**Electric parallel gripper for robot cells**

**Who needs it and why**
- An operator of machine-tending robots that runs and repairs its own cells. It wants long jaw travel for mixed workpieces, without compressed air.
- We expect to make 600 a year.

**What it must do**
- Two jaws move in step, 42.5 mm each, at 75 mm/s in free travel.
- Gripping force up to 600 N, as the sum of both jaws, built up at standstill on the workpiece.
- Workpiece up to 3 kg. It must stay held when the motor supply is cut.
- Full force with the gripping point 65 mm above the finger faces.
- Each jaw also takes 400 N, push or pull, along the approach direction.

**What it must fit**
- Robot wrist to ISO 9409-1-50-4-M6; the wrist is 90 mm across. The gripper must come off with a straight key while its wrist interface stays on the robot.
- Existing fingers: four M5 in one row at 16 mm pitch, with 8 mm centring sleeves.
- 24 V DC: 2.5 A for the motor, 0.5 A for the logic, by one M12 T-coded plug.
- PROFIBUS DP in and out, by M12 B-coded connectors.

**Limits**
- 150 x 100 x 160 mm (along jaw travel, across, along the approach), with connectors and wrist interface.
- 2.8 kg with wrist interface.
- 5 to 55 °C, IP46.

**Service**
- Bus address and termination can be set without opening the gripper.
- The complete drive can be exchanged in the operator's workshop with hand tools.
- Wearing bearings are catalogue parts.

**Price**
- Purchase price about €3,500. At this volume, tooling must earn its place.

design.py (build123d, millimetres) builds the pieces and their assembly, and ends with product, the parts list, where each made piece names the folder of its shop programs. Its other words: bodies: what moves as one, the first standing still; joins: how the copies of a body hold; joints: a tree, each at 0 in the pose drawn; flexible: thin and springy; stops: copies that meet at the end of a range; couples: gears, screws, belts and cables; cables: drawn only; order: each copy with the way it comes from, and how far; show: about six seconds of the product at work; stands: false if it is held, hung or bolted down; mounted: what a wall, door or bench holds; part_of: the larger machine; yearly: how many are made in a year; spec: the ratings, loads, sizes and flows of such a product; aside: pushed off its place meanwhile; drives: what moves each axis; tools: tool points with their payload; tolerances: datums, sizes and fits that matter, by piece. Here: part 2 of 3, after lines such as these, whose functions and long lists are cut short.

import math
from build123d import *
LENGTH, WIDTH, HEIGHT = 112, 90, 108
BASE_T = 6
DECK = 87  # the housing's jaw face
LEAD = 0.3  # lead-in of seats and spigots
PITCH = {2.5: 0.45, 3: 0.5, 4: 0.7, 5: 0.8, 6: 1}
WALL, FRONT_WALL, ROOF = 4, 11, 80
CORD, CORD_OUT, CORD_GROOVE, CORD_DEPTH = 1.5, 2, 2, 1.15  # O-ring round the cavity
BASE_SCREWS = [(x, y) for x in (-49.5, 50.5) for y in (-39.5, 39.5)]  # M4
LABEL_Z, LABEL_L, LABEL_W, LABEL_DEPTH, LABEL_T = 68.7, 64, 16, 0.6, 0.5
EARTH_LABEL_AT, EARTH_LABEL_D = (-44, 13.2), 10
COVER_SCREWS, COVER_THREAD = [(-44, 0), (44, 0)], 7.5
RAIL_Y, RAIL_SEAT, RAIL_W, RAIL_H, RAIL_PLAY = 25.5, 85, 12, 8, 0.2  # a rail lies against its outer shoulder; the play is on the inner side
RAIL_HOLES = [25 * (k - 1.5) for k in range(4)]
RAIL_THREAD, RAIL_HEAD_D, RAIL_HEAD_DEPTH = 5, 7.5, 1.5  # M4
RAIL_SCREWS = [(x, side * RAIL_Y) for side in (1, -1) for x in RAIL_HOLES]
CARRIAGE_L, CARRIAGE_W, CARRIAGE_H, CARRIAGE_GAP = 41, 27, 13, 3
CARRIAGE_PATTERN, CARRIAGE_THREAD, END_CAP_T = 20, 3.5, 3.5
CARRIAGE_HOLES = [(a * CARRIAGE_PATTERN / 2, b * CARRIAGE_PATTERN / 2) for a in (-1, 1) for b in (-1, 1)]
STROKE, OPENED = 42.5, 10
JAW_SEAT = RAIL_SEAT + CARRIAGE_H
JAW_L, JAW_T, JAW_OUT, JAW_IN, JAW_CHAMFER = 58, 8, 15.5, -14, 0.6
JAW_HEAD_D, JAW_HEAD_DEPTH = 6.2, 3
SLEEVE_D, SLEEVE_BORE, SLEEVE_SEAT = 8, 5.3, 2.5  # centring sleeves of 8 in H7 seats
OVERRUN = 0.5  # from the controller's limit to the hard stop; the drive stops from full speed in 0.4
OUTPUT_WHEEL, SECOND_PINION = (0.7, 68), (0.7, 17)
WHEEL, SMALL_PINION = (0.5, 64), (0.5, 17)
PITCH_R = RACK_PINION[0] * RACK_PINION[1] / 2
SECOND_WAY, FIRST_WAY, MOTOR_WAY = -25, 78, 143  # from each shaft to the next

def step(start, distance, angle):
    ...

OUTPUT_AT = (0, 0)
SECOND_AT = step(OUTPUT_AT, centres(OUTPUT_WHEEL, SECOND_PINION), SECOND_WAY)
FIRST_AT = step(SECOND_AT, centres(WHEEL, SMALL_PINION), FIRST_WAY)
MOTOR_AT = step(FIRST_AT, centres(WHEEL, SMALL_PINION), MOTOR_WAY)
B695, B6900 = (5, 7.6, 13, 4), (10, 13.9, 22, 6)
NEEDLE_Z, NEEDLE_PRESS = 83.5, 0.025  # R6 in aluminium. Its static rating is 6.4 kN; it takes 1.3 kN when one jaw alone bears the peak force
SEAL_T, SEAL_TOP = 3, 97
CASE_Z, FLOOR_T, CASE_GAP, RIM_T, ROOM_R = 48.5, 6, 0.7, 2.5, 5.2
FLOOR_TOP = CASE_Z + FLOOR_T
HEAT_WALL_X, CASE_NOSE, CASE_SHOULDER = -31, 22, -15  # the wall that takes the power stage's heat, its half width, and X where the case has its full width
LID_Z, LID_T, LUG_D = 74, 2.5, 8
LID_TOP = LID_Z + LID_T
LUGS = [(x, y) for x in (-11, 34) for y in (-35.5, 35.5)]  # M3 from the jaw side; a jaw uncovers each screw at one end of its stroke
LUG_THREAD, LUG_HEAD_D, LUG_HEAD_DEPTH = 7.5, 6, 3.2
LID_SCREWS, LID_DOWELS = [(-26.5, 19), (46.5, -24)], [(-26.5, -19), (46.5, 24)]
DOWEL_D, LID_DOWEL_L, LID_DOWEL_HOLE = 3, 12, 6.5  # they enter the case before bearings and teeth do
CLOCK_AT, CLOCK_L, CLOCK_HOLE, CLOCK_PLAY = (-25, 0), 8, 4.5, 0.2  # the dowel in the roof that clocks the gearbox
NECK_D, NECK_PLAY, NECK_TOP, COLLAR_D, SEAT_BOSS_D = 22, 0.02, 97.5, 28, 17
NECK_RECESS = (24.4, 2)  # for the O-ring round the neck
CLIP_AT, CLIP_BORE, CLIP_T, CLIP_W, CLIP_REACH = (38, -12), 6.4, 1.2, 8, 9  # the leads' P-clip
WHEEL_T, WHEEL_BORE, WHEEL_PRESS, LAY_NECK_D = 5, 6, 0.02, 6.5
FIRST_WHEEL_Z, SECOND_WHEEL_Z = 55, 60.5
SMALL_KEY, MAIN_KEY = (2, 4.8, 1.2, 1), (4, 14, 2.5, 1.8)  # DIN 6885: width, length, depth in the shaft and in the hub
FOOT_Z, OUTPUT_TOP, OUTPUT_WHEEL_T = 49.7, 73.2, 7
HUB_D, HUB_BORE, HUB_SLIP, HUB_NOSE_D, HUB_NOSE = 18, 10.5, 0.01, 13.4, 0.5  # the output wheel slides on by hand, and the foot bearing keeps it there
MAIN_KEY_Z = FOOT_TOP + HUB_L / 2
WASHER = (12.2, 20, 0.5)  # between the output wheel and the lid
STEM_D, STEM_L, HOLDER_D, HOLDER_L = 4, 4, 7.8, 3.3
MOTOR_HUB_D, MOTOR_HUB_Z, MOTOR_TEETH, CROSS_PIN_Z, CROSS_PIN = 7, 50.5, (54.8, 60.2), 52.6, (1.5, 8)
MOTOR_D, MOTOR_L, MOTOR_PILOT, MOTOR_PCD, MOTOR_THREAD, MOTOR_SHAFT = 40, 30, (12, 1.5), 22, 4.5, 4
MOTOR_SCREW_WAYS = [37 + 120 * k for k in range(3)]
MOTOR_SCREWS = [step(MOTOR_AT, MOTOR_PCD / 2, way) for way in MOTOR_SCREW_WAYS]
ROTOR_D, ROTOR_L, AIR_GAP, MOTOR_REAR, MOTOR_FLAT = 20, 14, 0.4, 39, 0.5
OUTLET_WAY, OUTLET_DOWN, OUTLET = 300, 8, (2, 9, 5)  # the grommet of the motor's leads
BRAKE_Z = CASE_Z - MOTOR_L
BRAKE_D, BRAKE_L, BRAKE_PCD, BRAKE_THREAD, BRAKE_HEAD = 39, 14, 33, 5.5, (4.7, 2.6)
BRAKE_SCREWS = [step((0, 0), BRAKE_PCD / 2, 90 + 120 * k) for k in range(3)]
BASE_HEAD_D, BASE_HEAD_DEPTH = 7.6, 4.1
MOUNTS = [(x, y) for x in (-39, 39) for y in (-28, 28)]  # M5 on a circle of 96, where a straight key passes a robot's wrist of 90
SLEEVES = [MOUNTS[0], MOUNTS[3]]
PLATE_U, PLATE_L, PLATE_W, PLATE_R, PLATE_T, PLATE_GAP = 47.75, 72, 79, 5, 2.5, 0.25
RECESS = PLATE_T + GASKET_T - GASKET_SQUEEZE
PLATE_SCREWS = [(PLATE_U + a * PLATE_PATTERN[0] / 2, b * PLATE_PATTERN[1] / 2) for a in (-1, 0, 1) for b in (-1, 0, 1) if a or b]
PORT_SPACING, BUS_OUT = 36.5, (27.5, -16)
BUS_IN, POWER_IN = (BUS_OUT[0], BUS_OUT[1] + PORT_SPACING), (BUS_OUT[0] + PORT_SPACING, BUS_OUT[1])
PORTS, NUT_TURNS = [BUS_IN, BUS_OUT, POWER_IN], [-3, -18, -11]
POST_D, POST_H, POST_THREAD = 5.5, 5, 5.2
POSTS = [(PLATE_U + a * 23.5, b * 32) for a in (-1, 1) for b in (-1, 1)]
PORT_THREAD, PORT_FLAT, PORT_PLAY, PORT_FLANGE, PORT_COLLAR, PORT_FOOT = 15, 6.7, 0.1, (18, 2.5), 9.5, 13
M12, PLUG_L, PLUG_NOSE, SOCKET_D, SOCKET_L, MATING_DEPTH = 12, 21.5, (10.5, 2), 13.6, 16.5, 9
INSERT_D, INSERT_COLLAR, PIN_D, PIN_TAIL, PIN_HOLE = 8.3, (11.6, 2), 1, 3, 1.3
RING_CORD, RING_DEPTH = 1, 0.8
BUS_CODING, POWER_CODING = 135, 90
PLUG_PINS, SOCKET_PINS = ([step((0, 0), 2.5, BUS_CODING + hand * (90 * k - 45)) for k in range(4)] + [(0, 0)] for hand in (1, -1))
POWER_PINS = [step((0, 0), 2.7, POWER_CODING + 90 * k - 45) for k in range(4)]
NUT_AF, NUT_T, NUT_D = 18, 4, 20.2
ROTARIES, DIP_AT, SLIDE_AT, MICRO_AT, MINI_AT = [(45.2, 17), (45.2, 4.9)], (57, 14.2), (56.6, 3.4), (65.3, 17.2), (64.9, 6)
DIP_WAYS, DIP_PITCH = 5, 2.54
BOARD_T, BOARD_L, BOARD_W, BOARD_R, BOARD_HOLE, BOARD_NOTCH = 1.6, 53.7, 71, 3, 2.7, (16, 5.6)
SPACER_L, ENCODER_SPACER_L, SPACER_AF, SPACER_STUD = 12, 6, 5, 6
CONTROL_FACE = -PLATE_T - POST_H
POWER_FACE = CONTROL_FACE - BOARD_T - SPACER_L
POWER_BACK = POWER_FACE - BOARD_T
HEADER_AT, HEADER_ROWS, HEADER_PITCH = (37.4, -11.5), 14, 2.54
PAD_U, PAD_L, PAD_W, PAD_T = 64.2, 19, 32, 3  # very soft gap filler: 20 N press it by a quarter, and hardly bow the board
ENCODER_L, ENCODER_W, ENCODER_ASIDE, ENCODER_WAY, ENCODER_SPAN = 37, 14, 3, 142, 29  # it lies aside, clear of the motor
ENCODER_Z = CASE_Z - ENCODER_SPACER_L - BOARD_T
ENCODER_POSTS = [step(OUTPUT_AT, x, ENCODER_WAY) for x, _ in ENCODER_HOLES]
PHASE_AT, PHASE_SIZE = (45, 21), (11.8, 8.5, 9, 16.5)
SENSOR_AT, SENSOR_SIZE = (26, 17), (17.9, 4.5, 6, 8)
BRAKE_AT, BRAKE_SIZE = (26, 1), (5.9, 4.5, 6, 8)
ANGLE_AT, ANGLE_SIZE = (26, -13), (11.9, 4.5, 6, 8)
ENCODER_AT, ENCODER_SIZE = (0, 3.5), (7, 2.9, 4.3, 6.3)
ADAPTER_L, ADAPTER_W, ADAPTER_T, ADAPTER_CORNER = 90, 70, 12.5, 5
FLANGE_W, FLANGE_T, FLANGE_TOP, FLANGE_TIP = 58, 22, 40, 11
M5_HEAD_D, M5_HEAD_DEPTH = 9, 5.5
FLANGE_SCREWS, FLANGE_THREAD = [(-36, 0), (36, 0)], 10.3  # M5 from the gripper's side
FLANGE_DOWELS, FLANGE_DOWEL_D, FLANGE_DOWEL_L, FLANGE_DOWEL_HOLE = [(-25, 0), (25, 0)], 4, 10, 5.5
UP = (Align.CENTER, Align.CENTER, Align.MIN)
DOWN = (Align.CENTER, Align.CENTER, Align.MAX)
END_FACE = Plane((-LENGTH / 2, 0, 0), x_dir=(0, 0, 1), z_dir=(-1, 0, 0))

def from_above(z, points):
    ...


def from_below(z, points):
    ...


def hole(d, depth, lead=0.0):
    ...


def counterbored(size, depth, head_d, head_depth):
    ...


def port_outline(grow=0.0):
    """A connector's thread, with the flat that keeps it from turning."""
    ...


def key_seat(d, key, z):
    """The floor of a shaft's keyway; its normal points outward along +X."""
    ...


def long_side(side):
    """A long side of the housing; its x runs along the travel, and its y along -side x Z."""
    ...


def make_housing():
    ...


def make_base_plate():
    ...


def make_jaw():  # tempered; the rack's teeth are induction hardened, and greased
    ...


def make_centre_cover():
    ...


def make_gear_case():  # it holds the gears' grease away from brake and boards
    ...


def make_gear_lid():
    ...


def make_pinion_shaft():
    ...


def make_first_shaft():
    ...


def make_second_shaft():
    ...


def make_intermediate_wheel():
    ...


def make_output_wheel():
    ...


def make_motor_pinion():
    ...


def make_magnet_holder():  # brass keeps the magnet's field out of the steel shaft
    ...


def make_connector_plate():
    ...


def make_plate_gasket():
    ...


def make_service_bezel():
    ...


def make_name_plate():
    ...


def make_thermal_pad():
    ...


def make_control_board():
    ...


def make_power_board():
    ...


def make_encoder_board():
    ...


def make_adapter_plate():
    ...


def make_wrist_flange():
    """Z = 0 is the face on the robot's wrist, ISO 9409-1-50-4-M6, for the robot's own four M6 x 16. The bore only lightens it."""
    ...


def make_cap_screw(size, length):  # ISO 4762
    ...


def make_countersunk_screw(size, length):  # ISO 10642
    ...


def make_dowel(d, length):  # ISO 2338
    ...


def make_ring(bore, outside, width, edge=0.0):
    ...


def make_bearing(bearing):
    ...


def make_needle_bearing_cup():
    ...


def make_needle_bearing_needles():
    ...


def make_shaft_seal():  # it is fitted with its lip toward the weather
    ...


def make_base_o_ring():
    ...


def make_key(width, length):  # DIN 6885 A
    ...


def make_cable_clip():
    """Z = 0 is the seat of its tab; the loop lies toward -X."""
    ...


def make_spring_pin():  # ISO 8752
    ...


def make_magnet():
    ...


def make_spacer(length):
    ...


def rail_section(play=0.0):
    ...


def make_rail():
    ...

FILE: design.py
def make_carriage():
    with BuildPart() as carriage:
        with Locations((0, 0, CARRIAGE_H)):
            Box(CARRIAGE_L, CARRIAGE_W, CARRIAGE_H - CARRIAGE_GAP, align=DOWN)
        chamfer(carriage.edges().filter_by(Axis.X), 0.25)
        extrude(rail_section(0.1), LENGTH, both=True, mode=Mode.SUBTRACT)
        with from_above(CARRIAGE_H, CARRIAGE_HOLES):
            hole(3, CARRIAGE_THREAD)
    return carriage.part


def make_carriage_end_caps():
    with BuildPart() as cap:
        with Locations((CARRIAGE_L / 2, 0, CARRIAGE_GAP)):
            Box(END_CAP_T, CARRIAGE_W - 0.2, CARRIAGE_H - CARRIAGE_GAP - 0.2, align=(Align.MIN, Align.CENTER, Align.MIN))
        fillet(cap.edges().filter_by(Axis.Z).group_by(Axis.X)[-1], 0.8)
        extrude(rail_section(0.2), LENGTH, both=True, mode=Mode.SUBTRACT)
        with Locations(Plane.YZ.offset(CARRIAGE_L / 2 + END_CAP_T)), Locations((0, RAIL_H + 2.2)):
            hole(1.8, END_CAP_T)  # oil hole
        mirror(about=Plane.YZ)
    return cap.part


def make_motor_stator():
    """Z = 0 is the mounting face of the closed aluminium case; the brake screws to its back."""
    with BuildPart() as stator:
        Cylinder(MOTOR_D / 2, MOTOR_L, align=DOWN)
        chamfer(stator.edges().filter_by(GeomType.CIRCLE), 0.3)
        Cylinder(MOTOR_PILOT[0] / 2, MOTOR_PILOT[1], align=UP)
        with Locations((0, 0, -OUTLET_DOWN)), PolarLocations(MOTOR_D / 2, 1, OUTLET_WAY):
            Box(2 * OUTLET[0], *OUTLET[1:])
        with Locations((0, 0, -MOTOR_L / 2)):
            Cylinder(ROTOR_D / 2 + AIR_GAP, ROTOR_L + 1, mode=Mode.SUBTRACT)
        Cylinder(MOTOR_SHAFT / 2 + 0.03, 3 * MOTOR_L, mode=Mode.SUBTRACT)
        with from_above(0, [step((0, 0), MOTOR_PCD / 2, way) for way in MOTOR_SCREW_WAYS]):
            hole(3, MOTOR_THREAD)
        with from_below(-MOTOR_L, BRAKE_SCREWS):
            hole(2.5, BRAKE_THREAD)
    return stator.part


def make_motor_rotor():
    with BuildPart() as rotor:
        with Locations((0, 0, -MOTOR_L / 2)):
            Cylinder(ROTOR_D / 2, ROTOR_L)
        with Locations((0, 0, -MOTOR_REAR)):
            Cylinder(MOTOR_SHAFT / 2, MOTOR_REAR + MOTOR_TEETH[1] - CASE_Z, align=UP)
            with Locations((MOTOR_SHAFT / 2 - MOTOR_FLAT, 0)):  # the flat that turns the brake's hub
                Box(MOTOR_SHAFT, MOTOR_SHAFT, MOTOR_REAR - MOTOR_L - 1, align=(Align.MIN, Align.CENTER, Align.MIN), mode=Mode.SUBTRACT)
        with Locations((0, 0, CROSS_PIN_Z - CASE_Z)):
            Cylinder(CROSS_PIN[0] / 2, 2 * MOTOR_SHAFT, rotation=(0, 90, 0), mode=Mode.SUBTRACT)
    return rotor.part


def make_brake_body():
    """Z = 0 is the friction flange on the motor; armature plate and coil body lie below the disc."""
    with BuildPart() as body:
        Cylinder(BRAKE_D / 2, BRAKE_L, align=DOWN)
        with Locations((0, 0, -1.5)):
            Cylinder(BRAKE_D / 2, 2.5, align=DOWN, mode=Mode.SUBTRACT)
            with Locations(*BRAKE_SCREWS):
                Cylinder(2.3, 2.5, align=DOWN)
        hole(11, BRAKE_L)
        with from_below(-BRAKE_L, BRAKE_SCREWS):
            counterbored(2.5, BRAKE_L, *BRAKE_HEAD)
    return body.part


def make_brake_disc():
    with BuildPart() as disc:
        with Locations((0, 0, -1.65)):
            Cylinder(13.8, 2.2, align=DOWN)
            Cylinder(5, 6.5, align=DOWN)
        with BuildSketch():
            Circle(MOTOR_SHAFT / 2)
            with Locations((MOTOR_SHAFT / 2 - MOTOR_FLAT, 0)):
                Rectangle(MOTOR_SHAFT, MOTOR_SHAFT, align=(Align.MIN, Align.CENTER), mode=Mode.SUBTRACT)
        extrude(amount=-BRAKE_L, mode=Mode.SUBTRACT)
    return disc.part


def port_shell(nose_d, length, bore):
    """Z = 0 is the back of the plate."""
    flange_d, flange_t = PORT_FLANGE
    with BuildPart() as shell:
        Cylinder(PORT_FOOT / 2, POST_H, align=DOWN)
        Cylinder(flange_d / 2, flange_t, align=DOWN)
        extrude(port_outline(), PORT_COLLAR, dir=(0, 0, 1))
        Cylinder(nose_d / 2, length, align=UP)
        chamfer(shell.edges().group_by(Axis.Z)[-1], 0.3)
        with BuildSketch():  # groove of the sealing ring
            Circle(PORT_THREAD / 2 + 1.25)
            Circle(PORT_THREAD / 2 - 0.05, mode=Mode.SUBTRACT)
        extrude(amount=-RING_DEPTH, mode=Mode.SUBTRACT)
        Cylinder(bore / 2, 3 * length, mode=Mode.SUBTRACT)
    return shell.part


def make_plug_shell():
    with BuildPart() as shell:
        add(port_shell(M12, PLUG_L - PLUG_NOSE[1], PLUG_NOSE[0]))
        with from_below(-POST_H, [(0, 0)]):
            hole(*INSERT_COLLAR)
    return shell.part


def make_socket_shell():
    return port_shell(SOCKET_D, SOCKET_L, M12)


def make_plug_insert(pins, coding):
    with BuildPart() as insert:
        with Locations((0, 0, -POST_H)):
            Cylinder(PLUG_NOSE[0] / 2, POST_H + PLUG_L, align=UP)
            Cylinder(INSERT_COLLAR[0] / 2, INSERT_COLLAR[1], align=UP)
        with Locations((0, 0, PLUG_L)):
            hole(INSERT_D + 0.1, MATING_DEPTH)
            with PolarLocations(INSERT_D / 2, 1, coding):
                Box(1, 1.2, MATING_DEPTH, align=DOWN)
        with from_above(PLUG_L, pins):
            hole(PIN_D, PLUG_L + POST_H)
    return insert.part


def make_socket_insert():
    with BuildPart() as insert:
        with Locations((0, 0, -POST_H)):
            Cylinder(M12 / 2, POST_H + SOCKET_L - MATING_DEPTH, align=UP)
            Cylinder(INSERT_D / 2, POST_H + SOCKET_L - 0.3, align=UP)
        with Locations((0, 0, SOCKET_L)), PolarLocations(INSERT_D / 2, 1, BUS_CODING):
            Box(1.6, 1.4, MATING_DEPTH, align=DOWN, mode=Mode.SUBTRACT)
        with from_above(SOCKET_L - 0.3, SOCKET_PINS):
            hole(PIN_D, SOCKET_L + POST_H, 0.3)
    return insert.part


def make_contacts(pins, top):
    with BuildPart() as contacts:
        with from_above(top, pins):
            Cylinder(PIN_D / 2, top + POST_H + PIN_TAIL, align=DOWN)
    return contacts.part


def make_o_ring(bore, cord):
    with BuildPart() as ring:
        Torus((bore + cord) / 2, cord / 2)
    return ring.part


def make_port_nut():
    with BuildPart() as nut:
        Cylinder(NUT_D / 2, NUT_T, align=UP)
        chamfer(nut.edges().filter_by(GeomType.CIRCLE), 0.5)
        with BuildSketch():
            RegularPolygon(NUT_AF / 2, 6, major_radius=False)
        extrude(amount=NUT_T, mode=Mode.INTERSECT)
        with Locations((0, 0, NUT_T)):
            hole(PORT_THREAD, NUT_T, 0.5)
    return nut.part


def make_block(length, width, height):
    with BuildPart() as block:
        Box(length, width, height, align=UP)
    return block.part


def make_rotary_knob():
    with BuildPart() as knob:
        Cylinder(1.9, 1.5, align=UP)
        with Locations((0, 0, 1.5)):
            Box(2.6, 0.6, 0.7, align=DOWN, mode=Mode.SUBTRACT)
    return knob.part


def make_dip_sliders():
    with BuildPart() as sliders:
        with Locations((0.6, 0)), GridLocations(1, DIP_PITCH, 1, DIP_WAYS):
            Box(1.3, 1.2, 1.4, align=UP)
    return sliders.part


def usb_outline(long, short, inset=0.0):
    with BuildSketch() as outline:
        Rectangle(short - 2 * inset, long - 2 * inset)
        chamfer(outline.vertices().group_by(Axis.X)[-1], 0.9 - inset)
    return outline.sketch


def make_usb_shell(long, short, height):
    with BuildPart() as shell:
        extrude(usb_outline(long, short), height)
        extrude(usb_outline(long, short, 0.3), height, mode=Mode.SUBTRACT)
    return shell.part


def make_usb_tongue(long, short, height):
    with BuildPart() as tongue:
        extrude(usb_outline(long, short, 0.3), height - 3.5)
        Box(0.3 * short, long - 2.4, height - 0.6, align=UP)
    return tongue.part


def make_pin_header():
    with BuildPart() as header:
        Box(2 * HEADER_PITCH, HEADER_ROWS * HEADER_PITCH, 2.5, align=UP)
        with GridLocations(HEADER_PITCH, HEADER_PITCH, 2, HEADER_ROWS):
            Box(0.64, 0.64, 8.5, align=UP)
    return header.part


def make_pin_socket():
    with BuildPart() as socket:
        Box(2 * HEADER_PITCH, HEADER_ROWS * HEADER_PITCH, 8.5, align=UP)
        with Locations((0, 0, 8.5)), GridLocations(HEADER_PITCH, HEADER_PITCH, 2, HEADER_ROWS):
            Box(1, 1, 6.5, align=DOWN, mode=Mode.SUBTRACT)
    return socket.part


def make_wire_socket(size):
    length, width, height, _ = size
    with BuildPart() as socket:
        Box(width, length, height, align=UP)
        with Locations((0, 0, 1.5)):
            Box(width - 1, length - 1, height, align=UP, mode=Mode.SUBTRACT)
            with Locations((width / 2, 0)):  # keyway
                Box(1, length / 3, height, align=UP, mode=Mode.SUBTRACT)
    return socket.part


def make_wire_plug(size):
    length, width, height, top = size
    with BuildPart() as plug:
        with Locations((0, 0, 1.5)):
            Box(width - 1, length - 0.96, top - 1.5, align=UP)
            with Locations((width / 2 - 0.5, 0)):  # key
                Box(1, length / 3 - 0.2, top - 1.5, align=UP)
        with Locations((0, 0, top)):
            Box(width, length, 1, align=DOWN)
    return plug.part


def make_earth_label():
    with BuildPart() as label:
        Cylinder(EARTH_LABEL_D / 2, 0.2, align=UP)
    return label.part


GRIPPER = Location(Plane((0, 0, WIDTH / 2), x_dir=(0, 1, 0), z_dir=(1, 0, 0)))
PANEL = GRIPPER * Location(END_FACE)
FLIP = Rot(0, 180, 0)
ENCODER = GRIPPER * Pos(0, 0, ENCODER_Z) * Rot(0, 0, ENCODER_WAY)
ENCODER_PORT = ENCODER * Pos(*ENCODER_AT) * FLIP * Rot(0, 0, 90)
GUIDES = [GRIPPER * Rot(0, 0, turn) * Pos(0, RAIL_Y, RAIL_SEAT) for turn in (0, 180)]
CARRIAGES = [guide * Pos(OPENED, 0, 0) for guide in GUIDES]
MICRO_USB, MINI_USB = (8, 2.9, 6), (7.7, 3.9, 8.5)  # long, short, high


def put(at, z, turn=0):
    return GRIPPER * Pos(*at, z) * Rot(0, 0, turn)


def on_panel(at, depth, turn=0):
    return PANEL * Pos(*at, depth) * Rot(0, 0, turn)


def meshed(turn, gear, other, way):
    """How the other gear stands, which lies in the direction way from a gear that stands at turn."""
    return way + 180 + 180 / other[1] - (turn - way) * gear[1] / other[1]


OUTPUT_TURN = 90 - math.degrees(OPENED / PITCH_R)
SECOND_TURN = meshed(OUTPUT_TURN, OUTPUT_WHEEL, SECOND_PINION, SECOND_WAY)
FIRST_TURN = meshed(SECOND_TURN, WHEEL, SMALL_PINION, FIRST_WAY)
MOTOR_TURN = meshed(FIRST_TURN, WHEEL, SMALL_PINION, MOTOR_WAY)
LAY_SHAFTS = [(FIRST_AT, FIRST_TURN, FIRST_WHEEL_Z), (SECOND_AT, SECOND_TURN, SECOND_WHEEL_Z)]
LAY_BEARINGS = [(at, z) for at in (FIRST_AT, SECOND_AT) for z in (LID_Z, FLOOR_TOP - B695[3])]
FLANGE_Z = -ADAPTER_T - FLANGE_T

if __name__ == "__main__":
    rail, carriage, end_caps, jaw, wheel = make_rail(), make_carriage(), make_carriage_end_caps(), make_jaw(), make_intermediate_wheel()
    lay_rings, foot_rings = make_bearing(B695), make_bearing(B6900)
    cap = {size: make_cap_screw(*size) for size in ((2.5, 6), (2.5, 16), (3, 8), (3, 16), (4, 8), (4, 10), (5, 16))}
    flush = {size: make_countersunk_screw(*size) for size in ((2.5, 8), (3, 8), (3, 10))}
    small_key, lid_dowel, flange_dowel = make_key(*SMALL_KEY[:2]), make_dowel(DOWEL_D, LID_DOWEL_L), make_dowel(FLANGE_DOWEL_D, FLANGE_DOWEL_L)
    sleeve = make_ring(SLEEVE_BORE, SLEEVE_D, 2 * SLEEVE_SEAT - 0.2, LEAD)
    spacer, encoder_spacer, nut, name_plate = make_spacer(SPACER_L), make_spacer(ENCODER_SPACER_L), make_port_nut(), make_name_plate()
    port_ring, plug_shell, rotary, knob = make_o_ring(PORT_THREAD, RING_CORD), make_plug_shell(), make_block(7.3, 7.1, 3), make_rotary_knob()
    assembly = Compound(children=[
        GRIPPER * make_housing(),  # Housing-1
        GRIPPER * make_base_plate(),  # Base plate-1
        put((0, 0), BASE_T + CORD_DEPTH - CORD / 2) * make_base_o_ring(),  # Base O-ring-1
        *[put(at, BASE_HEAD_DEPTH) * FLIP * cap[4, 10] for at in BASE_SCREWS],  # Base screw
        *[GRIPPER * Location(long_side(side)) * Pos(0, -side * LABEL_Z, -LABEL_DEPTH) * name_plate for side in (1, -1)],  # Name plate
        GRIPPER * Location(long_side(1)) * Pos(EARTH_LABEL_AT[0], -EARTH_LABEL_AT[1]) * make_earth_label(),  # Earth label-1
        *[guide * rail for guide in GUIDES],  # Profile rail
        *[put(at, ROOF + RAIL_HEAD_DEPTH) * FLIP * cap[4, 8] for at in RAIL_SCREWS],  # Rail screw
        *[place * carriage for place in CARRIAGES],  # Carriage
        *[place * end_caps for place in CARRIAGES],  # Carriage end caps
        *[place * Pos(0, 0, CARRIAGE_H) * jaw for place in CARRIAGES],  # Jaw
        *[place * Pos(*at, CARRIAGE_H + JAW_T - JAW_HEAD_DEPTH) * cap[3, 8] for place in CARRIAGES for at in CARRIAGE_HOLES],  # Jaw screw
        put((0, 0), HEIGHT) * make_centre_cover(),  # Centre cover-1
        *[put(at, HEIGHT) * flush[3, 8] for at in COVER_SCREWS],  # Cover screw
        GRIPPER * make_gear_lid(),  # Gear lid-1
        put(OUTPUT_AT, ROOF + NECK_RECESS[1] / 2) * make_o_ring(NECK_D, CORD),  # Neck O-ring-1
        put(OUTPUT_AT, SEAL_TOP) * FLIP * make_shaft_seal(),  # Shaft seal-1
        put(OUTPUT_AT, NEEDLE_Z) * make_needle_bearing_cup(),  # Needle bearing cup-1
        put(OUTPUT_AT, NEEDLE_Z) * make_needle_bearing_needles(),  # Needle bearing needles-1
        put(OUTPUT_AT, FOOT_Z) * foot_rings[0],  # Foot bearing inner ring-1
        put(OUTPUT_AT, FOOT_Z) * foot_rings[1],  # Foot bearing outer ring-1
        *[put(at, z) * lay_rings[0] for at, z in LAY_BEARINGS],  # Gear bearing inner ring
        *[put(at, z) * lay_rings[1] for at, z in LAY_BEARINGS],  # Gear bearing outer ring
        put(OUTPUT_AT, 0, OUTPUT_TURN) * make_pinion_shaft(),  # Pinion shaft-1
        put(OUTPUT_AT, 0, OUTPUT_TURN) * Location(key_seat(HUB_BORE, MAIN_KEY, MAIN_KEY_Z)) * make_key(*MAIN_KEY[:2]),  # Output key-1
        put(OUTPUT_AT, OUTPUT_TOP, OUTPUT_TURN) * Rot(180, 0, 0) * make_output_wheel(),  # Output wheel-1
        put(OUTPUT_AT, OUTPUT_TOP) * make_ring(*WASHER),  # Thrust washer-1
        put(OUTPUT_AT, CASE_Z) * make_magnet_holder(),  # Magnet holder-1
        put(OUTPUT_AT, CASE_Z - HOLDER_L) * make_magnet(),  # Encoder magnet-1
        put(FIRST_AT, 0, FIRST_TURN) * make_first_shaft(),  # First shaft-1
        put(SECOND_AT, 0, SECOND_TURN) * make_second_shaft(),  # Second shaft-1
        *[put(at, z, turn) * wheel for at, turn, z in LAY_SHAFTS],  # Intermediate wheel
        *[put(at, 0, turn) * Location(key_seat(WHEEL_BORE, SMALL_KEY, z + WHEEL_T / 2)) * small_key for at, turn, z in LAY_SHAFTS],  # Wheel key
        GRIPPER * make_gear_case(),  # Gear case-1
        *[put(at, ROOF - LID_DOWEL_L) * lid_dowel for at in LID_DOWELS],  # Lid dowel
        *[put(at, LID_TOP) * cap[3, 8] for at in LID_SCREWS],  # Lid screw
        put(CLOCK_AT, ROOF - CLOCK_L / 2) * make_dowel(DOWEL_D, CLOCK_L),  # Gearbox dowel-1
        *[put(at, DECK - LUG_HEAD_DEPTH) * cap[3, 16] for at in LUGS],  # Gearbox screw
        put(MOTOR_AT, CASE_Z) * make_motor_stator(),  # Motor stator-1
        put(MOTOR_AT, CASE_Z, MOTOR_TURN) * make_motor_rotor(),  # Motor rotor-1
        put(MOTOR_AT, 0, MOTOR_TURN) * make_motor_pinion(),  # Motor pinion-1
        put(MOTOR_AT, CROSS_PIN_Z, MOTOR_TURN) * Rot(0, 90, 0) * make_spring_pin(),  # Cross pin-1
        *[put(at, FLOOR_TOP) * flush[3, 10] for at in MOTOR_SCREWS],  # Motor screw
        put(MOTOR_AT, BRAKE_Z) * make_brake_body(),  # Brake body-1
        put(MOTOR_AT, BRAKE_Z, MOTOR_TURN) * make_brake_disc(),  # Brake disc-1
        *[put(MOTOR_AT, BRAKE_Z) * Pos(*at, BRAKE_HEAD[1] - BRAKE_L) * FLIP * cap[2.5, 16] for at in BRAKE_SCREWS],  # Brake screw
        put(CLIP_AT, CASE_Z) * make_cable_clip(),  # Cable clip-1
        put(CLIP_AT, CASE_Z - 2 * CLIP_T) * FLIP * cap[3, 8],  # Clip screw-1
        *[put(at, CASE_Z, ENCODER_WAY) * FLIP * encoder_spacer for at in ENCODER_POSTS],  # Encoder spacer
        ENCODER * make_encoder_board(),  # Encoder board-1
        *[put(at, ENCODER_Z) * FLIP * cap[2.5, 6] for at in ENCODER_POSTS],  # Encoder screw
        ENCODER_PORT * make_wire_socket(ENCODER_SIZE),  # Encoder socket-1
        ENCODER_PORT * make_wire_plug(ENCODER_SIZE),  # Encoder plug-1
        on_panel((PAD_U, 0), -LENGTH / 2 - HEAT_WALL_X) * make_thermal_pad(),  # Thermal pad-1
        on_panel((0, 0), -RECESS) * make_plate_gasket(),  # Plate gasket-1
        PANEL * make_connector_plate(),  # Connector plate-1
        *[on_panel(at, 0) * flush[2.5, 8] for at in PLATE_SCREWS],  # Plate screw
        PANEL * make_service_bezel(),  # Service bezel-1
        on_panel(BUS_IN, -PLATE_T) * plug_shell,  # Bus plug shell-1
        on_panel(BUS_IN, -PLATE_T) * make_plug_insert(PLUG_PINS, BUS_CODING),  # Bus plug insert-1
        on_panel(BUS_IN, -PLATE_T) * make_contacts(PLUG_PINS, PLUG_L - 1.5),  # Bus plug pins-1
        on_panel(BUS_OUT, -PLATE_T) * make_socket_shell(),  # Bus socket shell-1
        on_panel(BUS_OUT, -PLATE_T) * make_socket_insert(),  # Bus socket insert-1
        on_panel(BUS_OUT, -PLATE_T) * make_contacts(SOCKET_PINS, SOCKET_L - MATING_DEPTH),  # Bus socket contacts-1
        on_panel(POWER_IN, -PLATE_T) * plug_shell,  # Power plug shell-1
        on_panel(POWER_IN, -PLATE_T) * make_plug_insert(POWER_PINS, POWER_CODING),  # Power plug insert-1
        on_panel(POWER_IN, -PLATE_T) * make_contacts(POWER_PINS, PLUG_L - 1.5),  # Power plug pins-1
        *[on_panel(at, -PLATE_T - RING_DEPTH + RING_CORD / 2) * port_ring for at in PORTS],  # Connector O-ring
        *[on_panel(at, 0, turn) * nut for at, turn in zip(PORTS, NUT_TURNS)],  # Connector nut
        on_panel((0, 0), CONTROL_FACE - BOARD_T) * make_control_board(),  # Control board-1
        *[on_panel(at, CONTROL_FACE) * rotary for at in ROTARIES],  # Address switch
        *[on_panel(at, CONTROL_FACE + 3, 30) * knob for at in ROTARIES],  # Address knob
        on_panel(DIP_AT, CONTROL_FACE) * make_block(6.7, 14.2, 3.3),  # DIP switch-1
        on_panel(DIP_AT, CONTROL_FACE + 3.3) * make_dip_sliders(),  # DIP sliders-1
        on_panel(SLIDE_AT, CONTROL_FACE) * make_block(9, 3.6, 3.5),  # Termination switch-1
        on_panel(SLIDE_AT, CONTROL_FACE + 3.5) * make_block(3, 1.8, 2),  # Termination slider-1

        on_panel(MICRO_AT, CONTROL_FACE, 180) * make_usb_shell(*MICRO_USB),  # Micro USB shell-1
        on_panel(MICRO_AT, CONTROL_FACE, 180) * make_usb_tongue(*MICRO_USB),  # Micro USB insert-1
        on_panel(MINI_AT, CONTROL_FACE) * make_usb_shell(*MINI_USB),  # Mini USB shell-1
        on_panel(MINI_AT, CONTROL_FACE) * make_usb_tongue(*MINI_USB),  # Mini USB insert-1
        on_panel(HEADER_AT, CONTROL_FACE - BOARD_T) * FLIP * make_pin_header(),  # Pin header-1
        *[on_panel(at, CONTROL_FACE - BOARD_T) * FLIP * spacer for at in POSTS],  # Board spacer
        on_panel((0, 0), POWER_BACK) * make_power_board(),  # Power board-1
        on_panel(HEADER_AT, POWER_FACE) * make_pin_socket(),  # Pin socket-1
        *[on_panel(at, POWER_BACK) * FLIP * cap[2.5, 6] for at in POSTS],  # Board screw
        on_panel(PHASE_AT, POWER_BACK) * FLIP * make_wire_socket(PHASE_SIZE),  # Phase socket-1
        on_panel(PHASE_AT, POWER_BACK) * FLIP * make_wire_plug(PHASE_SIZE),  # Phase plug-1
        on_panel(SENSOR_AT, POWER_BACK) * FLIP * make_wire_socket(SENSOR_SIZE),  # Sensor socket-1
        on_panel(SENSOR_AT, POWER_BACK) * FLIP * make_wire_plug(SENSOR_SIZE),  # Sensor plug-1
        on_panel(BRAKE_AT, POWER_BACK) * FLIP * make_wire_socket(BRAKE_SIZE),  # Brake socket-1
        on_panel(BRAKE_AT, POWER_BACK) * FLIP * make_wire_plug(BRAKE_SIZE),  # Brake plug-1
        on_panel(ANGLE_AT, POWER_BACK) * FLIP * make_wire_socket(ANGLE_SIZE),  # Angle socket-1
        on_panel(ANGLE_AT, POWER_BACK) * FLIP * make_wire_plug(ANGLE_SIZE),  # Angle plug-1
        *[put(at, 0.2 - SLEEVE_SEAT) * sleeve for at in SLEEVES],  # Centring sleeve
        GRIPPER * make_adapter_plate(),  # Adapter plate-1
        *[put(at, M5_HEAD_DEPTH - ADAPTER_T) * FLIP * cap[5, 16] for at in MOUNTS],  # Adapter screw
        *[put(at, -ADAPTER_T - FLANGE_DOWEL_L / 2) * flange_dowel for at in FLANGE_DOWELS],  # Flange dowel
        put((0, 0), FLANGE_Z) * make_wrist_flange(),  # Wrist flange-1
        *[put(at, -M5_HEAD_DEPTH) * cap[5, 16] for at in FLANGE_SCREWS],  # Flange screw
    ])


def world(at, z):
    return [z, at[0], WIDTH / 2 + at[1]]


def way(angle, rise=0.0):
    return [rise, *step((0, 0), 1, angle)]


def copies(name, *numbers):
    return [f"{name}-{k}" for k in (numbers if len(numbers) > 1 else range(1, numbers[0] + 1))]


def made(folder, material, finish):
    return {"folder": folder, "material": material, "finish": finish}


def bought(name, material, finish, grams, threads=()):
    return {"bought": name, "material": material, "finish": finish, "grams": grams, "threads": list(threads)}


def thread(d, at, start, end, male=False, pitch=None):
    return {"male": male, "d": d, "pitch": pitch or PITCH[d], "from": [*at, start], "to": [*at, end]}


def screw(name, finish=None):
    """All screws come with a dry patch of thread lock, since the robot shakes them."""
    return {"bought": f"{name}, thread lock", **({"finish": finish} if finish else {})}


def steps(names, direction, travel):
    return {"put": names if isinstance(names, list) else [names], "from": direction, "travel": travel}


def located(places, z, size, position):
    return [{"at": [*at, z], "size": size, "position": position} for at in places]


def carriages_at(x):
    return {f"{part}-{k}": [0, x - side * OPENED, 0] for part in ("Carriage", "Carriage end caps") for k, side in ((1, 1), (2, -1))}


def plug_top(at, size):
    return (-LENGTH / 2 - POWER_BACK + size[3], at[1], at[0]), (-1, 0, 0)


def motor_lead(aside):
    return (*step(step(MOTOR_AT, MOTOR_D / 2 + OUTLET[0], OUTLET_WAY), aside, OUTLET_WAY + 90), CASE_Z - OUTLET_DOWN), (*step((0, 0), 1, OUTLET_WAY), 0)


def in_clip(across, up):
    return [((CLIP_AT[0] - CLIP_REACH + across, CLIP_AT[1] + end * CLIP_W / 2, CASE_Z - CLIP_T - CLIP_BORE / 2 + up), (0, -1, 0)) for end in (1, -1)]


def lead(d, colour, *points):
    """A cable through (place, direction) pairs in the gripper's own frame."""
    return {"d": d, "finish": f"{colour} rubber", "through": [["frame", world(at[:2], at[2]), [along[2], *along[:2]]] for at, along in points]}


JAWS, BASE, FRONT, BACK = [1, 0, 0], [-1, 0, 0], [0, -1, 0], [0, 1, 0]
ALUMINIUM, GEAR_STEEL, NICKEL, BRIGHT_NICKEL = "aluminium 6061-T6", "case-hardening steel 16MnCr5", "#958a76 nickel", "#bdb39f nickel"
GUIDE = "profile rail and carriage miniature 12, long, 112 long, tapped M4 from below, 3.72 kN"
MOTOR = "brushless inner-rotor servo motor 40 x 30, 24 V 70 W, 0.128 N m at 4860 rpm, 3.2 A, rotor 20 g cm2, class F, with Hall sensors, encoder, thermistor, cross-drilled shaft and rear shaft with a flat"
BRAKE = "spring-applied brake 0.32 N m, 24 V 4 W, bore 4, 39 x 14, closes in 20 ms"
NEEDLE_BEARING = "drawn cup needle bearing HK1210, 12 x 16 x 10"
BUS_PLUG, BUS_SOCKET = (f"circular connector M12 B, 5 {kind}, board mount, 60 V, 4 A" for kind in ("pins", "sockets"))
POWER_PLUG = "circular connector M12 T, 4 pins, board mount, 63 V, 12 A"
ROTARY, DIP, SLIDE = "rotary code switch, 10 positions, 7 x 7", "DIP switch, 5 ways, 2.54 pitch", "slide switch, 2 poles, 2 positions"
PANEL_THREAD = thread(PORT_THREAD, (0, 0), 0, PORT_COLLAR, True, 1)
PLUG_THREADS = [PANEL_THREAD]  # the nose also bears the M12 x 1 for the nut of the user's cable; it isn't listed
SOCKET_THREADS = [PANEL_THREAD, thread(M12, (0, 0), SOCKET_L, SOCKET_L - MATING_DEPTH + 1, False, 1)]
JAW_RANGE = [-STROKE / 2 - OPENED, STROKE / 2 - OPENED]
HARD_STOPS = [JAW_RANGE[0] - OVERRUN, JAW_RANGE[1] + OVERRUN]
RATIO = (WHEEL[1] / SMALL_PINION[1]) ** 2 * OUTPUT_WHEEL[1] / SECOND_PINION[1]
GRIP = 600  # N, the sum of both jaws, at 2.8 A: 0.112 N m x 56.7 x 0.85 / 9 mm. Stalled at 55 C ambient the winding reaches about 115 C of its 155.
# At 75 mm/s rotor, brake disc and gears hold 0.28 J, which the peak force stops in 0.4 mm. A crash into something rigid gives about 2.4 kN; teeth, keys and bearings bear that.
FINGER_ARM = 65  # a jaw's force at this height gives its rated 20 N m
KEY_WAY = way(OUTPUT_TURN)
HARNESS = ["Phase", "Sensor", "Brake", "Angle"]
WINDOW_PARTS = [["Address switch-1", "Address knob-1"], ["Address switch-2", "Address knob-2"], ["DIP switch-1", "DIP sliders-1"], ["Termination switch-1", "Termination slider-1"],
                ["Micro USB shell-1", "Micro USB insert-1"], ["Mini USB shell-1", "Mini USB insert-1"]]
CONNECTORS = [[f"{name} {part}-1" for part in ("shell", "insert", pins)] for name, pins in (("Bus plug", "pins"), ("Bus socket", "contacts"), ("Power plug", "pins"))]
GEAR_BEARINGS = [[f"Gear bearing {ring} ring-{k}" for ring in ("outer", "inner")] for k in range(1, 5)]

product = {
    "name": "Servo-electric parallel gripper",
    "yearly": 600,
    "pieces": {
        "Housing": made("housing", ALUMINIUM, NICKEL),
        "Base plate": made("base_plate", ALUMINIUM, NICKEL),
        "Connector plate": made("connector_plate", ALUMINIUM, NICKEL),
        "Centre cover": made("centre_cover", "steel DC01", NICKEL),
        "Jaw": made("jaw", "alloy steel 42CrMo4", NICKEL),
        "Gear case": made("gear_case", ALUMINIUM, "aluminium"),  # filled with 5 g of lithium grease, NLGI 2, as is the needle bearing
        "Gear lid": made("gear_lid", ALUMINIUM, "aluminium"),
        "Pinion shaft": made("pinion_shaft", GEAR_STEEL, "steel"),
        "Output wheel": made("output_wheel", GEAR_STEEL, "steel"),
        "Second shaft": made("second_shaft", GEAR_STEEL, "steel"),
        "First shaft": made("first_shaft", GEAR_STEEL, "steel"),
        "Intermediate wheel": made("intermediate_wheel", GEAR_STEEL, "steel"),
        "Motor pinion": made("motor_pinion", GEAR_STEEL, "steel"),
        "Magnet holder": made("magnet_holder", "brass C360", "brass"),
        "Service bezel": made("service_bezel", "PC-ABS", "#4d424a plastic"),
        "Plate gasket": made("plate_gasket", "rubber NBR", "black rubber"),  # 40 Shore A, so that the screws draw the lands home
        "Thermal pad": made("thermal_pad", "silicone", "grey rubber"),
        "Name plate": made("name_plate", "PC", "#2f2d40 plastic"),
        "Control board": made("control_board", "FR4", "green"),
        "Power board": made("power_board", "FR4", "green"),
        "Encoder board": made("encoder_board", "FR4", "green"),
        "Adapter plate": made("adapter_plate", ALUMINIUM, "aluminium"),
        "Wrist flange": made("wrist_flange", ALUMINIUM, "aluminium"),
        "Profile rail": bought(GUIDE, "bearing steel", "#99927f steel", 76, [thread(4, (x, 0), 0, RAIL_THREAD) for x in RAIL_HOLES]),
        "Carriage": bought(GUIDE, "bearing steel", "blackened steel", 50, [thread(3, at, CARRIAGE_H, CARRIAGE_H - CARRIAGE_THREAD) for at in CARRIAGE_HOLES]),
        "Carriage end caps": bought(GUIDE, "stainless steel", "#8d908a steel", 4),
        "Motor stator": bought(MOTOR, "aluminium case, laminated steel, copper", "blackened steel", 160,
                               [*(thread(3, step((0, 0), MOTOR_PCD / 2, turn), 0, -MOTOR_THREAD) for turn in MOTOR_SCREW_WAYS), *(thread(2.5, at, -MOTOR_L, BRAKE_THREAD - MOTOR_L) for at in BRAKE_SCREWS)]),
        "Motor rotor": bought(MOTOR, "steel with neodymium magnets", "steel", 38),
        "Brake body": bought(BRAKE, "mild steel S235", "zinc steel", 85),
        "Brake disc": bought(BRAKE, "steel hub, friction disc", "blackened steel", 6),
        "Needle bearing cup": bought(NEEDLE_BEARING, "case-hardened sheet steel", "bright steel", 2.53),
        "Needle bearing needles": bought(NEEDLE_BEARING, "bearing steel 100Cr6 needles in a steel cage", "bright steel", 2.07),
        "Foot bearing inner ring": {"bought": "BEARING 6900"},  # with C3 clearance
        "Foot bearing outer ring": {"bought": "BEARING 6900"},
        "Gear bearing inner ring": {"bought": "BEARING 695"},
        "Gear bearing outer ring": {"bought": "BEARING 695"},
        "Shaft seal": bought("rotary shaft seal 12 x 16 x 3, type G, nbr", "rubber", "black rubber", 0.5),
        "Base O-ring": bought("O-ring cord 1.5, NBR, laid in the groove", "rubber", "black rubber", 0.7),
        "Connector O-ring": {"bought": f"ORING {PORT_THREAD}x{RING_CORD}"},
        "Neck O-ring": {"bought": f"ORING {NECK_D}x{CORD}"},
        "Output key": bought("parallel key DIN6885 A 4 x 4 x 14, steel C45", "steel C45", "bright steel", 1.65),
        "Wheel key": bought("parallel key DIN6885 A 2 x 2, cut to 4.8, steel C45", "steel C45", "bright steel", 0.14),
        "Thrust washer": bought("thrust washer 12 x 20 x 0.5, PTFE", "PTFE", "white plastic", 0.2),
        "Cable clip": bought("P-clip 6.4 mm, band 8 wide, nylon, M3", "pa66", "black plastic", 0.5),
        "Cross pin": {**bought("slotted spring pin ISO 8752 1.5 x 8, heavy duty, 1.58 kN", "spring steel", "oiled spring steel", 0.07), "flexible": True},
        "Encoder magnet": {"bought": "MAGNET 6x2.5"},  # magnetised across its diameter
        "Lid dowel": {"bought": "ISO2338 3x12"},
        "Gearbox dowel": {"bought": "ISO2338 3x8"},
        "Flange dowel": {"bought": "ISO2338 4x10"},
        "Centring sleeve": bought("centring sleeve 8 h6 x 4.8, for M5", "hardened steel", "steel", 1),
        "Base screw": screw("ISO4762 M4x10", BRIGHT_NICKEL),
        "Rail screw": screw("ISO4762 M4x8, self-sealing"),  # the screws that pass through the roof have a captive rubber ring under the head
        "Gearbox screw": screw("ISO4762 M3x16, self-sealing", BRIGHT_NICKEL),
        "Jaw screw": screw("ISO4762 M3x8", BRIGHT_NICKEL),
        "Lid screw": screw("ISO4762 M3x8", BRIGHT_NICKEL),
        "Clip screw": screw("ISO4762 M3x8", BRIGHT_NICKEL),
        "Cover screw": screw("ISO10642 M3x8", BRIGHT_NICKEL),
        "Motor screw": screw("ISO10642 M3x10"),
        "Brake screw": screw("ISO4762 M2.5x16"),
        "Encoder screw": screw("ISO4762 M2.5x6"),
        "Board screw": screw("ISO4762 M2.5x6"),
        "Plate screw": screw("ISO10642 M2.5x8", BRIGHT_NICKEL),
        "Adapter screw": screw("ISO4762 M5x16"),
        "Flange screw": screw("ISO4762 M5x16"),
        **{name: bought(f"male-female hexagon standoff M2.5 x {length} + 6, 5 across flats, brass", "brass", "brass", grams, [thread(2.5, (0, 0), 0, -SPACER_STUD, True), thread(2.5, (0, 0), length, length - 5)])
           for name, length, grams in (("Board spacer", SPACER_L, 2.2), ("Encoder spacer", ENCODER_SPACER_L, 1.1))},
        "Bus plug shell": bought(BUS_PLUG, "brass, nickel plated", BRIGHT_NICKEL, 12, PLUG_THREADS),
        "Bus plug insert": bought(BUS_PLUG, "pa66", "black plastic", 2),
        "Bus plug pins": bought(BUS_PLUG, "brass, gold plated", "gold", 0.9),
        "Bus socket shell": bought(BUS_SOCKET, "brass, nickel plated", BRIGHT_NICKEL, 10, SOCKET_THREADS),
        "Bus socket insert": bought(BUS_SOCKET, "pa66", "#6b3a78 plastic", 2),
        "Bus socket contacts": bought(BUS_SOCKET, "brass, gold plated", "gold", 0.6),
        "Power plug shell": bought(POWER_PLUG, "brass, nickel plated", BRIGHT_NICKEL, 12, PLUG_THREADS),
        "Power plug insert": bought(POWER_PLUG, "pa66", "black plastic", 2),
        "Power plug pins": bought(POWER_PLUG, "brass, gold plated", "gold", 0.8),
        "Connector nut": bought("panel nut M15 x 1, 18 across flats", "brass, nickel plated", BRIGHT_NICKEL, 3.4, [thread(PORT_THREAD, (0, 0), 0, NUT_T, False, 1)]),
        "Address switch": bought(ROTARY, "plastic", "black plastic", 0.3),
        "Address knob": bought(ROTARY, "plastic", "#aeb4b0 plastic", 0.02),
        "DIP switch": bought(DIP, "plastic", "black plastic", 0.5),
        "DIP sliders": bought(DIP, "plastic", "white plastic", 0.02),
        "Termination switch": bought(SLIDE, "plastic", "black plastic", 0.3),
        "Termination slider": bought(SLIDE, "plastic", "#8fb0c0 plastic", 0.02),
        "Micro USB shell": bought("USB micro-B socket, upright", "steel", "nickel", 0.25),
        "Micro USB insert": bought("USB micro-B socket, upright", "plastic", "black plastic", 0.1),
        "Mini USB shell": bought("USB mini-B socket, upright", "steel", "nickel", 0.45),
        "Mini USB insert": bought("USB mini-B socket, upright", "plastic", "black plastic", 0.2),
        "Pin header": bought("pin header 2.54, 2 x 14, 3 A", "plastic, brass", "black plastic", 1.6),
        "Pin socket": bought("pin socket 2.54, 2 x 14, 3 A", "plastic, brass", "black plastic", 2.2),
        **{f"{name} {half}": bought(f"keyed wire-to-board {half}, {kind}", "pa66", "white plastic", grams) for half in ("socket", "plug")
           for name, kind, grams in (("Phase", "VH 3.96, 3 ways, 10 A", 1), ("Sensor", "PH 2.0, 8 ways, 2 A", 0.4), ("Brake", "PH 2.0, 2 ways, 2 A", 0.15), ("Angle", "PH 2.0, 5 ways, 2 A", 0.3), ("Encoder", "SH 1.0, 5 ways, 1 A", 0.1))},
        "Earth label": bought("self-adhesive earth label, 10 across", "PET", "yellow plastic", 0.02),
    },
    "bodies": {
        "frame": ["Housing-1"],
        "jaw A": ["Jaw-1", "Carriage-1", "Carriage end caps-1", *copies("Jaw screw", 1, 2, 3, 4)],
        "jaw B": ["Jaw-2", "Carriage-2", "Carriage end caps-2", *copies("Jaw screw", 5, 6, 7, 8)],
        "pinion": ["Pinion shaft-1", "Output key-1", "Output wheel-1", "Thrust washer-1", "Magnet holder-1", "Encoder magnet-1", "Needle bearing needles-1", "Foot bearing inner ring-1"],
        "second shaft": ["Second shaft-1", "Intermediate wheel-2", "Wheel key-2", *copies("Gear bearing inner ring", 3, 4)],
        "first shaft": ["First shaft-1", "Intermediate wheel-1", "Wheel key-1", *copies("Gear bearing inner ring", 1, 2)],
        "rotor": ["Motor rotor-1", "Motor pinion-1", "Cross pin-1", "Brake disc-1"],
    },
    "joins": [
        *[[name, "Gear lid-1", "press"] for name in ("Shaft seal-1", "Needle bearing cup-1", *copies("Gear bearing outer ring", 1, 3), *copies("Lid dowel", 2))],
        ["Gearbox dowel-1", "Housing-1", "press"], ["Foot bearing inner ring-1", "Pinion shaft-1", "press"],
        ["Gear bearing inner ring-2", "First shaft-1", "press"], ["Gear bearing inner ring-4", "Second shaft-1", "press"],
        ["Intermediate wheel-1", "First shaft-1", "press"], ["Intermediate wheel-2", "Second shaft-1", "press"],
        ["Magnet holder-1", "Pinion shaft-1", "glue"], ["Encoder magnet-1", "Magnet holder-1", "glue"],
        ["Cross pin-1", "Motor pinion-1", "press"], ["Cross pin-1", "Motor rotor-1", "press"],
        *[[name, "Adapter plate-1", "press"] for name in copies("Flange dowel", 2)],
        *[[name, "Housing-1", "glue"] for name in (*copies("Name plate", 2), "Earth label-1")],
        ["Thermal pad-1", "Gear case-1", "glue"],  # it is self-adhesive, like the plates and the label
        *[[name, "Control board-1", "solder"] for name in (*[unit[0] for unit in WINDOW_PARTS], *[unit[2] for unit in CONNECTORS], "Pin header-1")],
        *[[name, "Power board-1", "solder"] for name in ("Pin socket-1", *[f"{name} socket-1" for name in HARNESS])],
        ["Encoder socket-1", "Encoder board-1", "solder"],
        *[[f"{name} plug-1", f"{name} socket-1", "press"] for name in (*HARNESS, "Encoder")],  # they hold by their contacts and by small ramps
    ],
    "joints": [
        {"name": "jaw A", "type": "slide", "on": "frame", "moves": "jaw A", "at": world((OPENED, RAIL_Y), RAIL_SEAT + RAIL_H), "axis": BACK, "range": JAW_RANGE},
        {"name": "jaw B", "type": "slide", "on": "frame", "moves": "jaw B", "at": world((-OPENED, -RAIL_Y), RAIL_SEAT + RAIL_H), "axis": FRONT, "range": JAW_RANGE},
        *[{"name": name, "type": "hinge", "on": "frame", "moves": name, "at": world(at, z), "axis": JAWS}
          for name, at, z in (("pinion", OUTPUT_AT, LID_Z), ("second shaft", SECOND_AT, LID_Z), ("first shaft", FIRST_AT, LID_Z), ("rotor", MOTOR_AT, CASE_Z))],
    ],
    "stops": [{"joint": f"jaw {name}", "at": end, "between": [f"Jaw-{k}", "Housing-1"]} for k, name in enumerate("AB", 1) for end in HARD_STOPS],
    "couples": [
        {"follows": "pinion", "drive": "jaw A", "ratio": -math.degrees(1 / PITCH_R), "between": ["Pinion shaft-1", "Jaw-1"]},
        {"follows": "jaw B", "drive": "pinion", "ratio": -math.radians(PITCH_R), "between": ["Jaw-2", "Pinion shaft-1"]},
        {"follows": "second shaft", "drive": "pinion", "ratio": -OUTPUT_WHEEL[1] / SECOND_PINION[1], "between": ["Second shaft-1", "Output wheel-1"]},
        {"follows": "first shaft", "drive": "second shaft", "ratio": -WHEEL[1] / SMALL_PINION[1], "between": ["First shaft-1", "Intermediate wheel-2"]},
        {"follows": "rotor", "drive": "first shaft", "ratio": -WHEEL[1] / SMALL_PINION[1], "between": ["Motor pinion-1", "Intermediate wheel-1"]},
    ],
    # Both jaws hang on one pinion, so the force at the driven joint is the sum of the two.
    "drives": [{"joint": "jaw A", "by": ["Motor stator-1", "Motor rotor-1"], "rated": GRIP, "peak": 750, "speed": 75, "brake": True}],
    "tools": [{"on": "Jaw-1", "at": world((OPENED, RAIL_Y), JAW_SEAT + JAW_T), "payload_kg": 3}],
    # Motor rail: 24 V, 2.5 A, from pins 4 and 2 of the power plug over the pin header to the power board.
    #   Motor: three-phase bridge, 2.8 A rated and 3.5 A at peak, by the phase cable (3 x 0.5 mm2). Its link of 1410 uF lies behind blocking diodes, and a chopper keeps it under 30 V.
    #   Brake: 0.17 A from ahead of those diodes, by the brake cable (2 x 0.14 mm2), through two switches in series: one is the processor's, the other conducts only while the rail is over 18 V.
    #   Stop: an outside safety relay cuts the rail. The brake's coil is then opened without the processor, a zener diode empties it, and the brake closes in 20 ms;
    #   the link keeps the grip for 35 ms, as the logic's own capacitors keep the processor, and is then spent.
    # Logic rail: 24 V, 0.5 A, from pins 1 and 3 of the power plug; the control board makes 5 V and 3.3 V of it.
    #   Hall sensors, motor encoder and winding thermistor: 5 V, to the processor's interrupt, timer and analogue inputs, by the sensor cable (8 x 0.08 mm2).
    #   Absolute encoder under the pinion shaft: 3.3 V, to the processor's serial port, by the angle cable (5 x 0.05 mm2).
    # Each lead has a loop, so that the connector plate comes 50 mm out with its boards, and the plugs are worked outside the housing.
    "cables": [
        lead(2.8, "red", motor_lead(-2), *in_clip(-1.5, -0.6), ((14, -31, 36), (-1, 0, -0.5)), ((-5, -14, 20), (-0.3, 1, -0.3)), ((-10, 10, 22), (0, 0.8, 0.6)), ((-7.5, 21, 35), (0, 0.15, 1)), plug_top(PHASE_AT, PHASE_SIZE)),
        lead(2.4, "grey", motor_lead(2), *in_clip(1.4, -0.9), ((16, -35, 31), (-1, 0, -0.6)), ((-9, -16, 13), (-0.3, 1, 0)), ((-14, 7, 19), (-0.15, 1, 0.5)), plug_top(SENSOR_AT, SENSOR_SIZE)),
        lead(2, "black", ((*step(MOTOR_AT, BRAKE_D / 2, 325), BRAKE_Z - 9), (*step((0, 0), 1, 325), 0)), ((43, 5, 22), (0, 0.3, 1)), ((38, 6, 40), (-0.6, -0.3, 0.7)), *in_clip(0.3, 1.7),
             ((12, -36, 43), (-1, 0, -0.1)), ((-11, -24, 32), (-0.4, 0.8, -0.4)), ((-15, -8, 29), (-0.15, 1, -0.2)), plug_top(BRAKE_AT, BRAKE_SIZE)),
        lead(2, "blue", (tuple((GRIPPER.inverse() * ENCODER_PORT * Pos(0, 0, ENCODER_SIZE[3])).position), (0, 0, -1)), ((8, -8, 25), (1, -0.5, 0)), ((16, -18, 25), (0, -1, 0)), ((6, -27, 21), (-1, 0, -0.3)),
             ((-13, -19, 23), (-0.7, 0.6, 0.3)), plug_top(ANGLE_AT, ANGLE_SIZE)),
    ],
    "order": [
        {"put": ["Housing-1"]},
        steps("Gearbox dowel-1", BASE, 90),
        *[steps([f"Profile rail-{k}", f"Carriage-{k}", f"Carriage end caps-{k}"], JAWS, 30) for k in (1, 2)],
        steps(copies("Rail screw", 8), BASE, 90),
        {"group": "pinion", "steps": [{"put": ["Pinion shaft-1"]}, steps("Magnet holder-1", BASE, 10), steps("Encoder magnet-1", BASE, 10)]},
        {"group": "second cluster", "steps": [{"put": ["Second shaft-1"]}, steps("Wheel key-2", way(SECOND_TURN), 10), steps("Intermediate wheel-2", BASE, 20)]},
        {"group": "first cluster", "steps": [{"put": ["First shaft-1"]}, steps("Wheel key-1", way(FIRST_TURN), 10), steps("Intermediate wheel-1", BASE, 20), steps(GEAR_BEARINGS[1], BASE, 10)]},
        {"group": "motor", "steps": [{"put": ["Motor stator-1", "Motor rotor-1"]}, steps("Motor pinion-1", JAWS, 15), steps("Cross pin-1", way(MOTOR_TURN), 30)]},
        {"group": "case", "steps": [{"put": ["Gear case-1"]}, steps("@motor", BASE, 20), steps(copies("Motor screw", 3), JAWS, 35)]},
        {"group": "encoder", "steps": [{"put": ["Encoder board-1"]}, steps("Encoder socket-1", BASE, 10), steps("Encoder plug-1", BASE, 10)]},
        # The gears go one by one onto the lid, which stands neck down. The case closes them while the rotor still turns freely, and the unit is run before it goes in.
        {"group": "gearbox", "steps": [
            {"put": ["Gear lid-1"]},
            steps(["Needle bearing cup-1", "Needle bearing needles-1"], JAWS, 20),
            steps("Shaft seal-1", JAWS, 10),
            *[steps(rings, BASE, 10) for rings in GEAR_BEARINGS[::2]],
            steps(copies("Lid dowel", 2), BASE, 15),
            steps("@pinion", JAWS, 60),
            steps("Thrust washer-1", BASE, 35),
            steps("Output key-1", KEY_WAY, 10),
            steps("Output wheel-1", BASE, 35),
            steps(["Foot bearing outer ring-1", "Foot bearing inner ring-1"], BASE, 15),
            steps("@second cluster", BASE, 35),
            steps("@first cluster", BASE, 35),
            steps(GEAR_BEARINGS[3], BASE, 10),
            steps("@case", BASE, 35),
            steps(copies("Lid screw", 2), JAWS, 15),
            steps(["Brake body-1", "Brake disc-1"], BASE, 15),
            steps(copies("Brake screw", 3), BASE, 20),
            steps(copies("Encoder spacer", 2), BASE, 50),
            steps("@encoder", BASE, 45),
            steps(copies("Encoder screw", 2), BASE, 45),
            steps("Cable clip-1", BASE, 50),
            steps("Clip screw-1", BASE, 50),
            steps("Thermal pad-1", FRONT, 10),
            steps("Neck O-ring-1", JAWS, 30),
        ]},
        steps("@gearbox", BASE, 105),
        *[{**steps(copies("Gearbox screw", *pair), JAWS, 40), "aside": carriages_at(side * STROKE / 2)} for pair, side in (((1, 2), 1), ((3, 4), -1))],
        *[steps(f"Jaw-{k}", JAWS, 20) for k in (1, 2)],
        steps(copies("Jaw screw", 8), JAWS, 15),
        steps("Centre cover-1", JAWS, 25),
        steps(copies("Cover screw", 2), JAWS, 15),
        {"group": "control board", "steps": [{"put": ["Control board-1"]}, *[steps(unit, FRONT, 15) for unit in WINDOW_PARTS], steps("Pin header-1", BACK, 10)]},
        {"group": "power board", "steps": [{"put": ["Power board-1"]}, steps("Pin socket-1", FRONT, 10), steps([f"{name} socket-1" for name in HARNESS], BACK, 10)]},
        *[{"group": f"connector {k}", "steps": [{"put": unit}, steps(f"Connector O-ring-{k}", FRONT, 25)]} for k, unit in enumerate(CONNECTORS, 1)],
        {"group": "electronics", "steps": [
            {"put": ["Connector plate-1"]},
            steps("Service bezel-1", BACK, 10),
            *[steps(f"@connector {k}", BACK, 30) for k in (1, 2, 3)],
            steps(copies("Connector nut", 3), FRONT, 25),
            steps("@control board", BACK, 15),
            steps(copies("Board spacer", 4), BACK, 20),
            steps("@power board", BACK, 15),
            steps(copies("Board screw", 4), BACK, 15),
            steps([f"{name} plug-1" for name in HARNESS], BACK, 15),
        ]},
        steps("Plate gasket-1", FRONT, 10),
        steps("@electronics", FRONT, 50),
        steps(copies("Plate screw", 8), FRONT, 30),
        steps("Base O-ring-1", BASE, 10),
        steps("Base plate-1", BASE, 20),
        steps(copies("Base screw", 4), BASE, 20),
        steps(["Name plate-1", "Earth label-1"], [0, 0, 1], 10),
        steps("Name plate-2", [0, 0, -1], 10),
        {"group": "wrist adapter", "steps": [{"put": ["Adapter plate-1"]}, steps(copies("Flange dowel", 2), BASE, 15), steps("Wrist flange-1", BASE, 15), steps(copies("Flange screw", 2), JAWS, 25)]},
        steps(copies("Centring sleeve", 2), BASE, 10),
        steps("@wrist adapter", BASE, 15),
        steps(copies("Adapter screw", 4), BASE, 25),
    ],
    "show": [
        {"move": {"jaw A": JAW_RANGE[1]}, "seconds": 0.6},
        {"move": {"jaw A": JAW_RANGE[0]}, "seconds": 1.6},
        {"move": {"jaw A": JAW_RANGE[1]}, "seconds": 1.4},
        {"move": {"jaw A": -STROKE / 2}, "seconds": 1.3},
        {"move": {"jaw A": 0}, "seconds": 1.1},
    ],
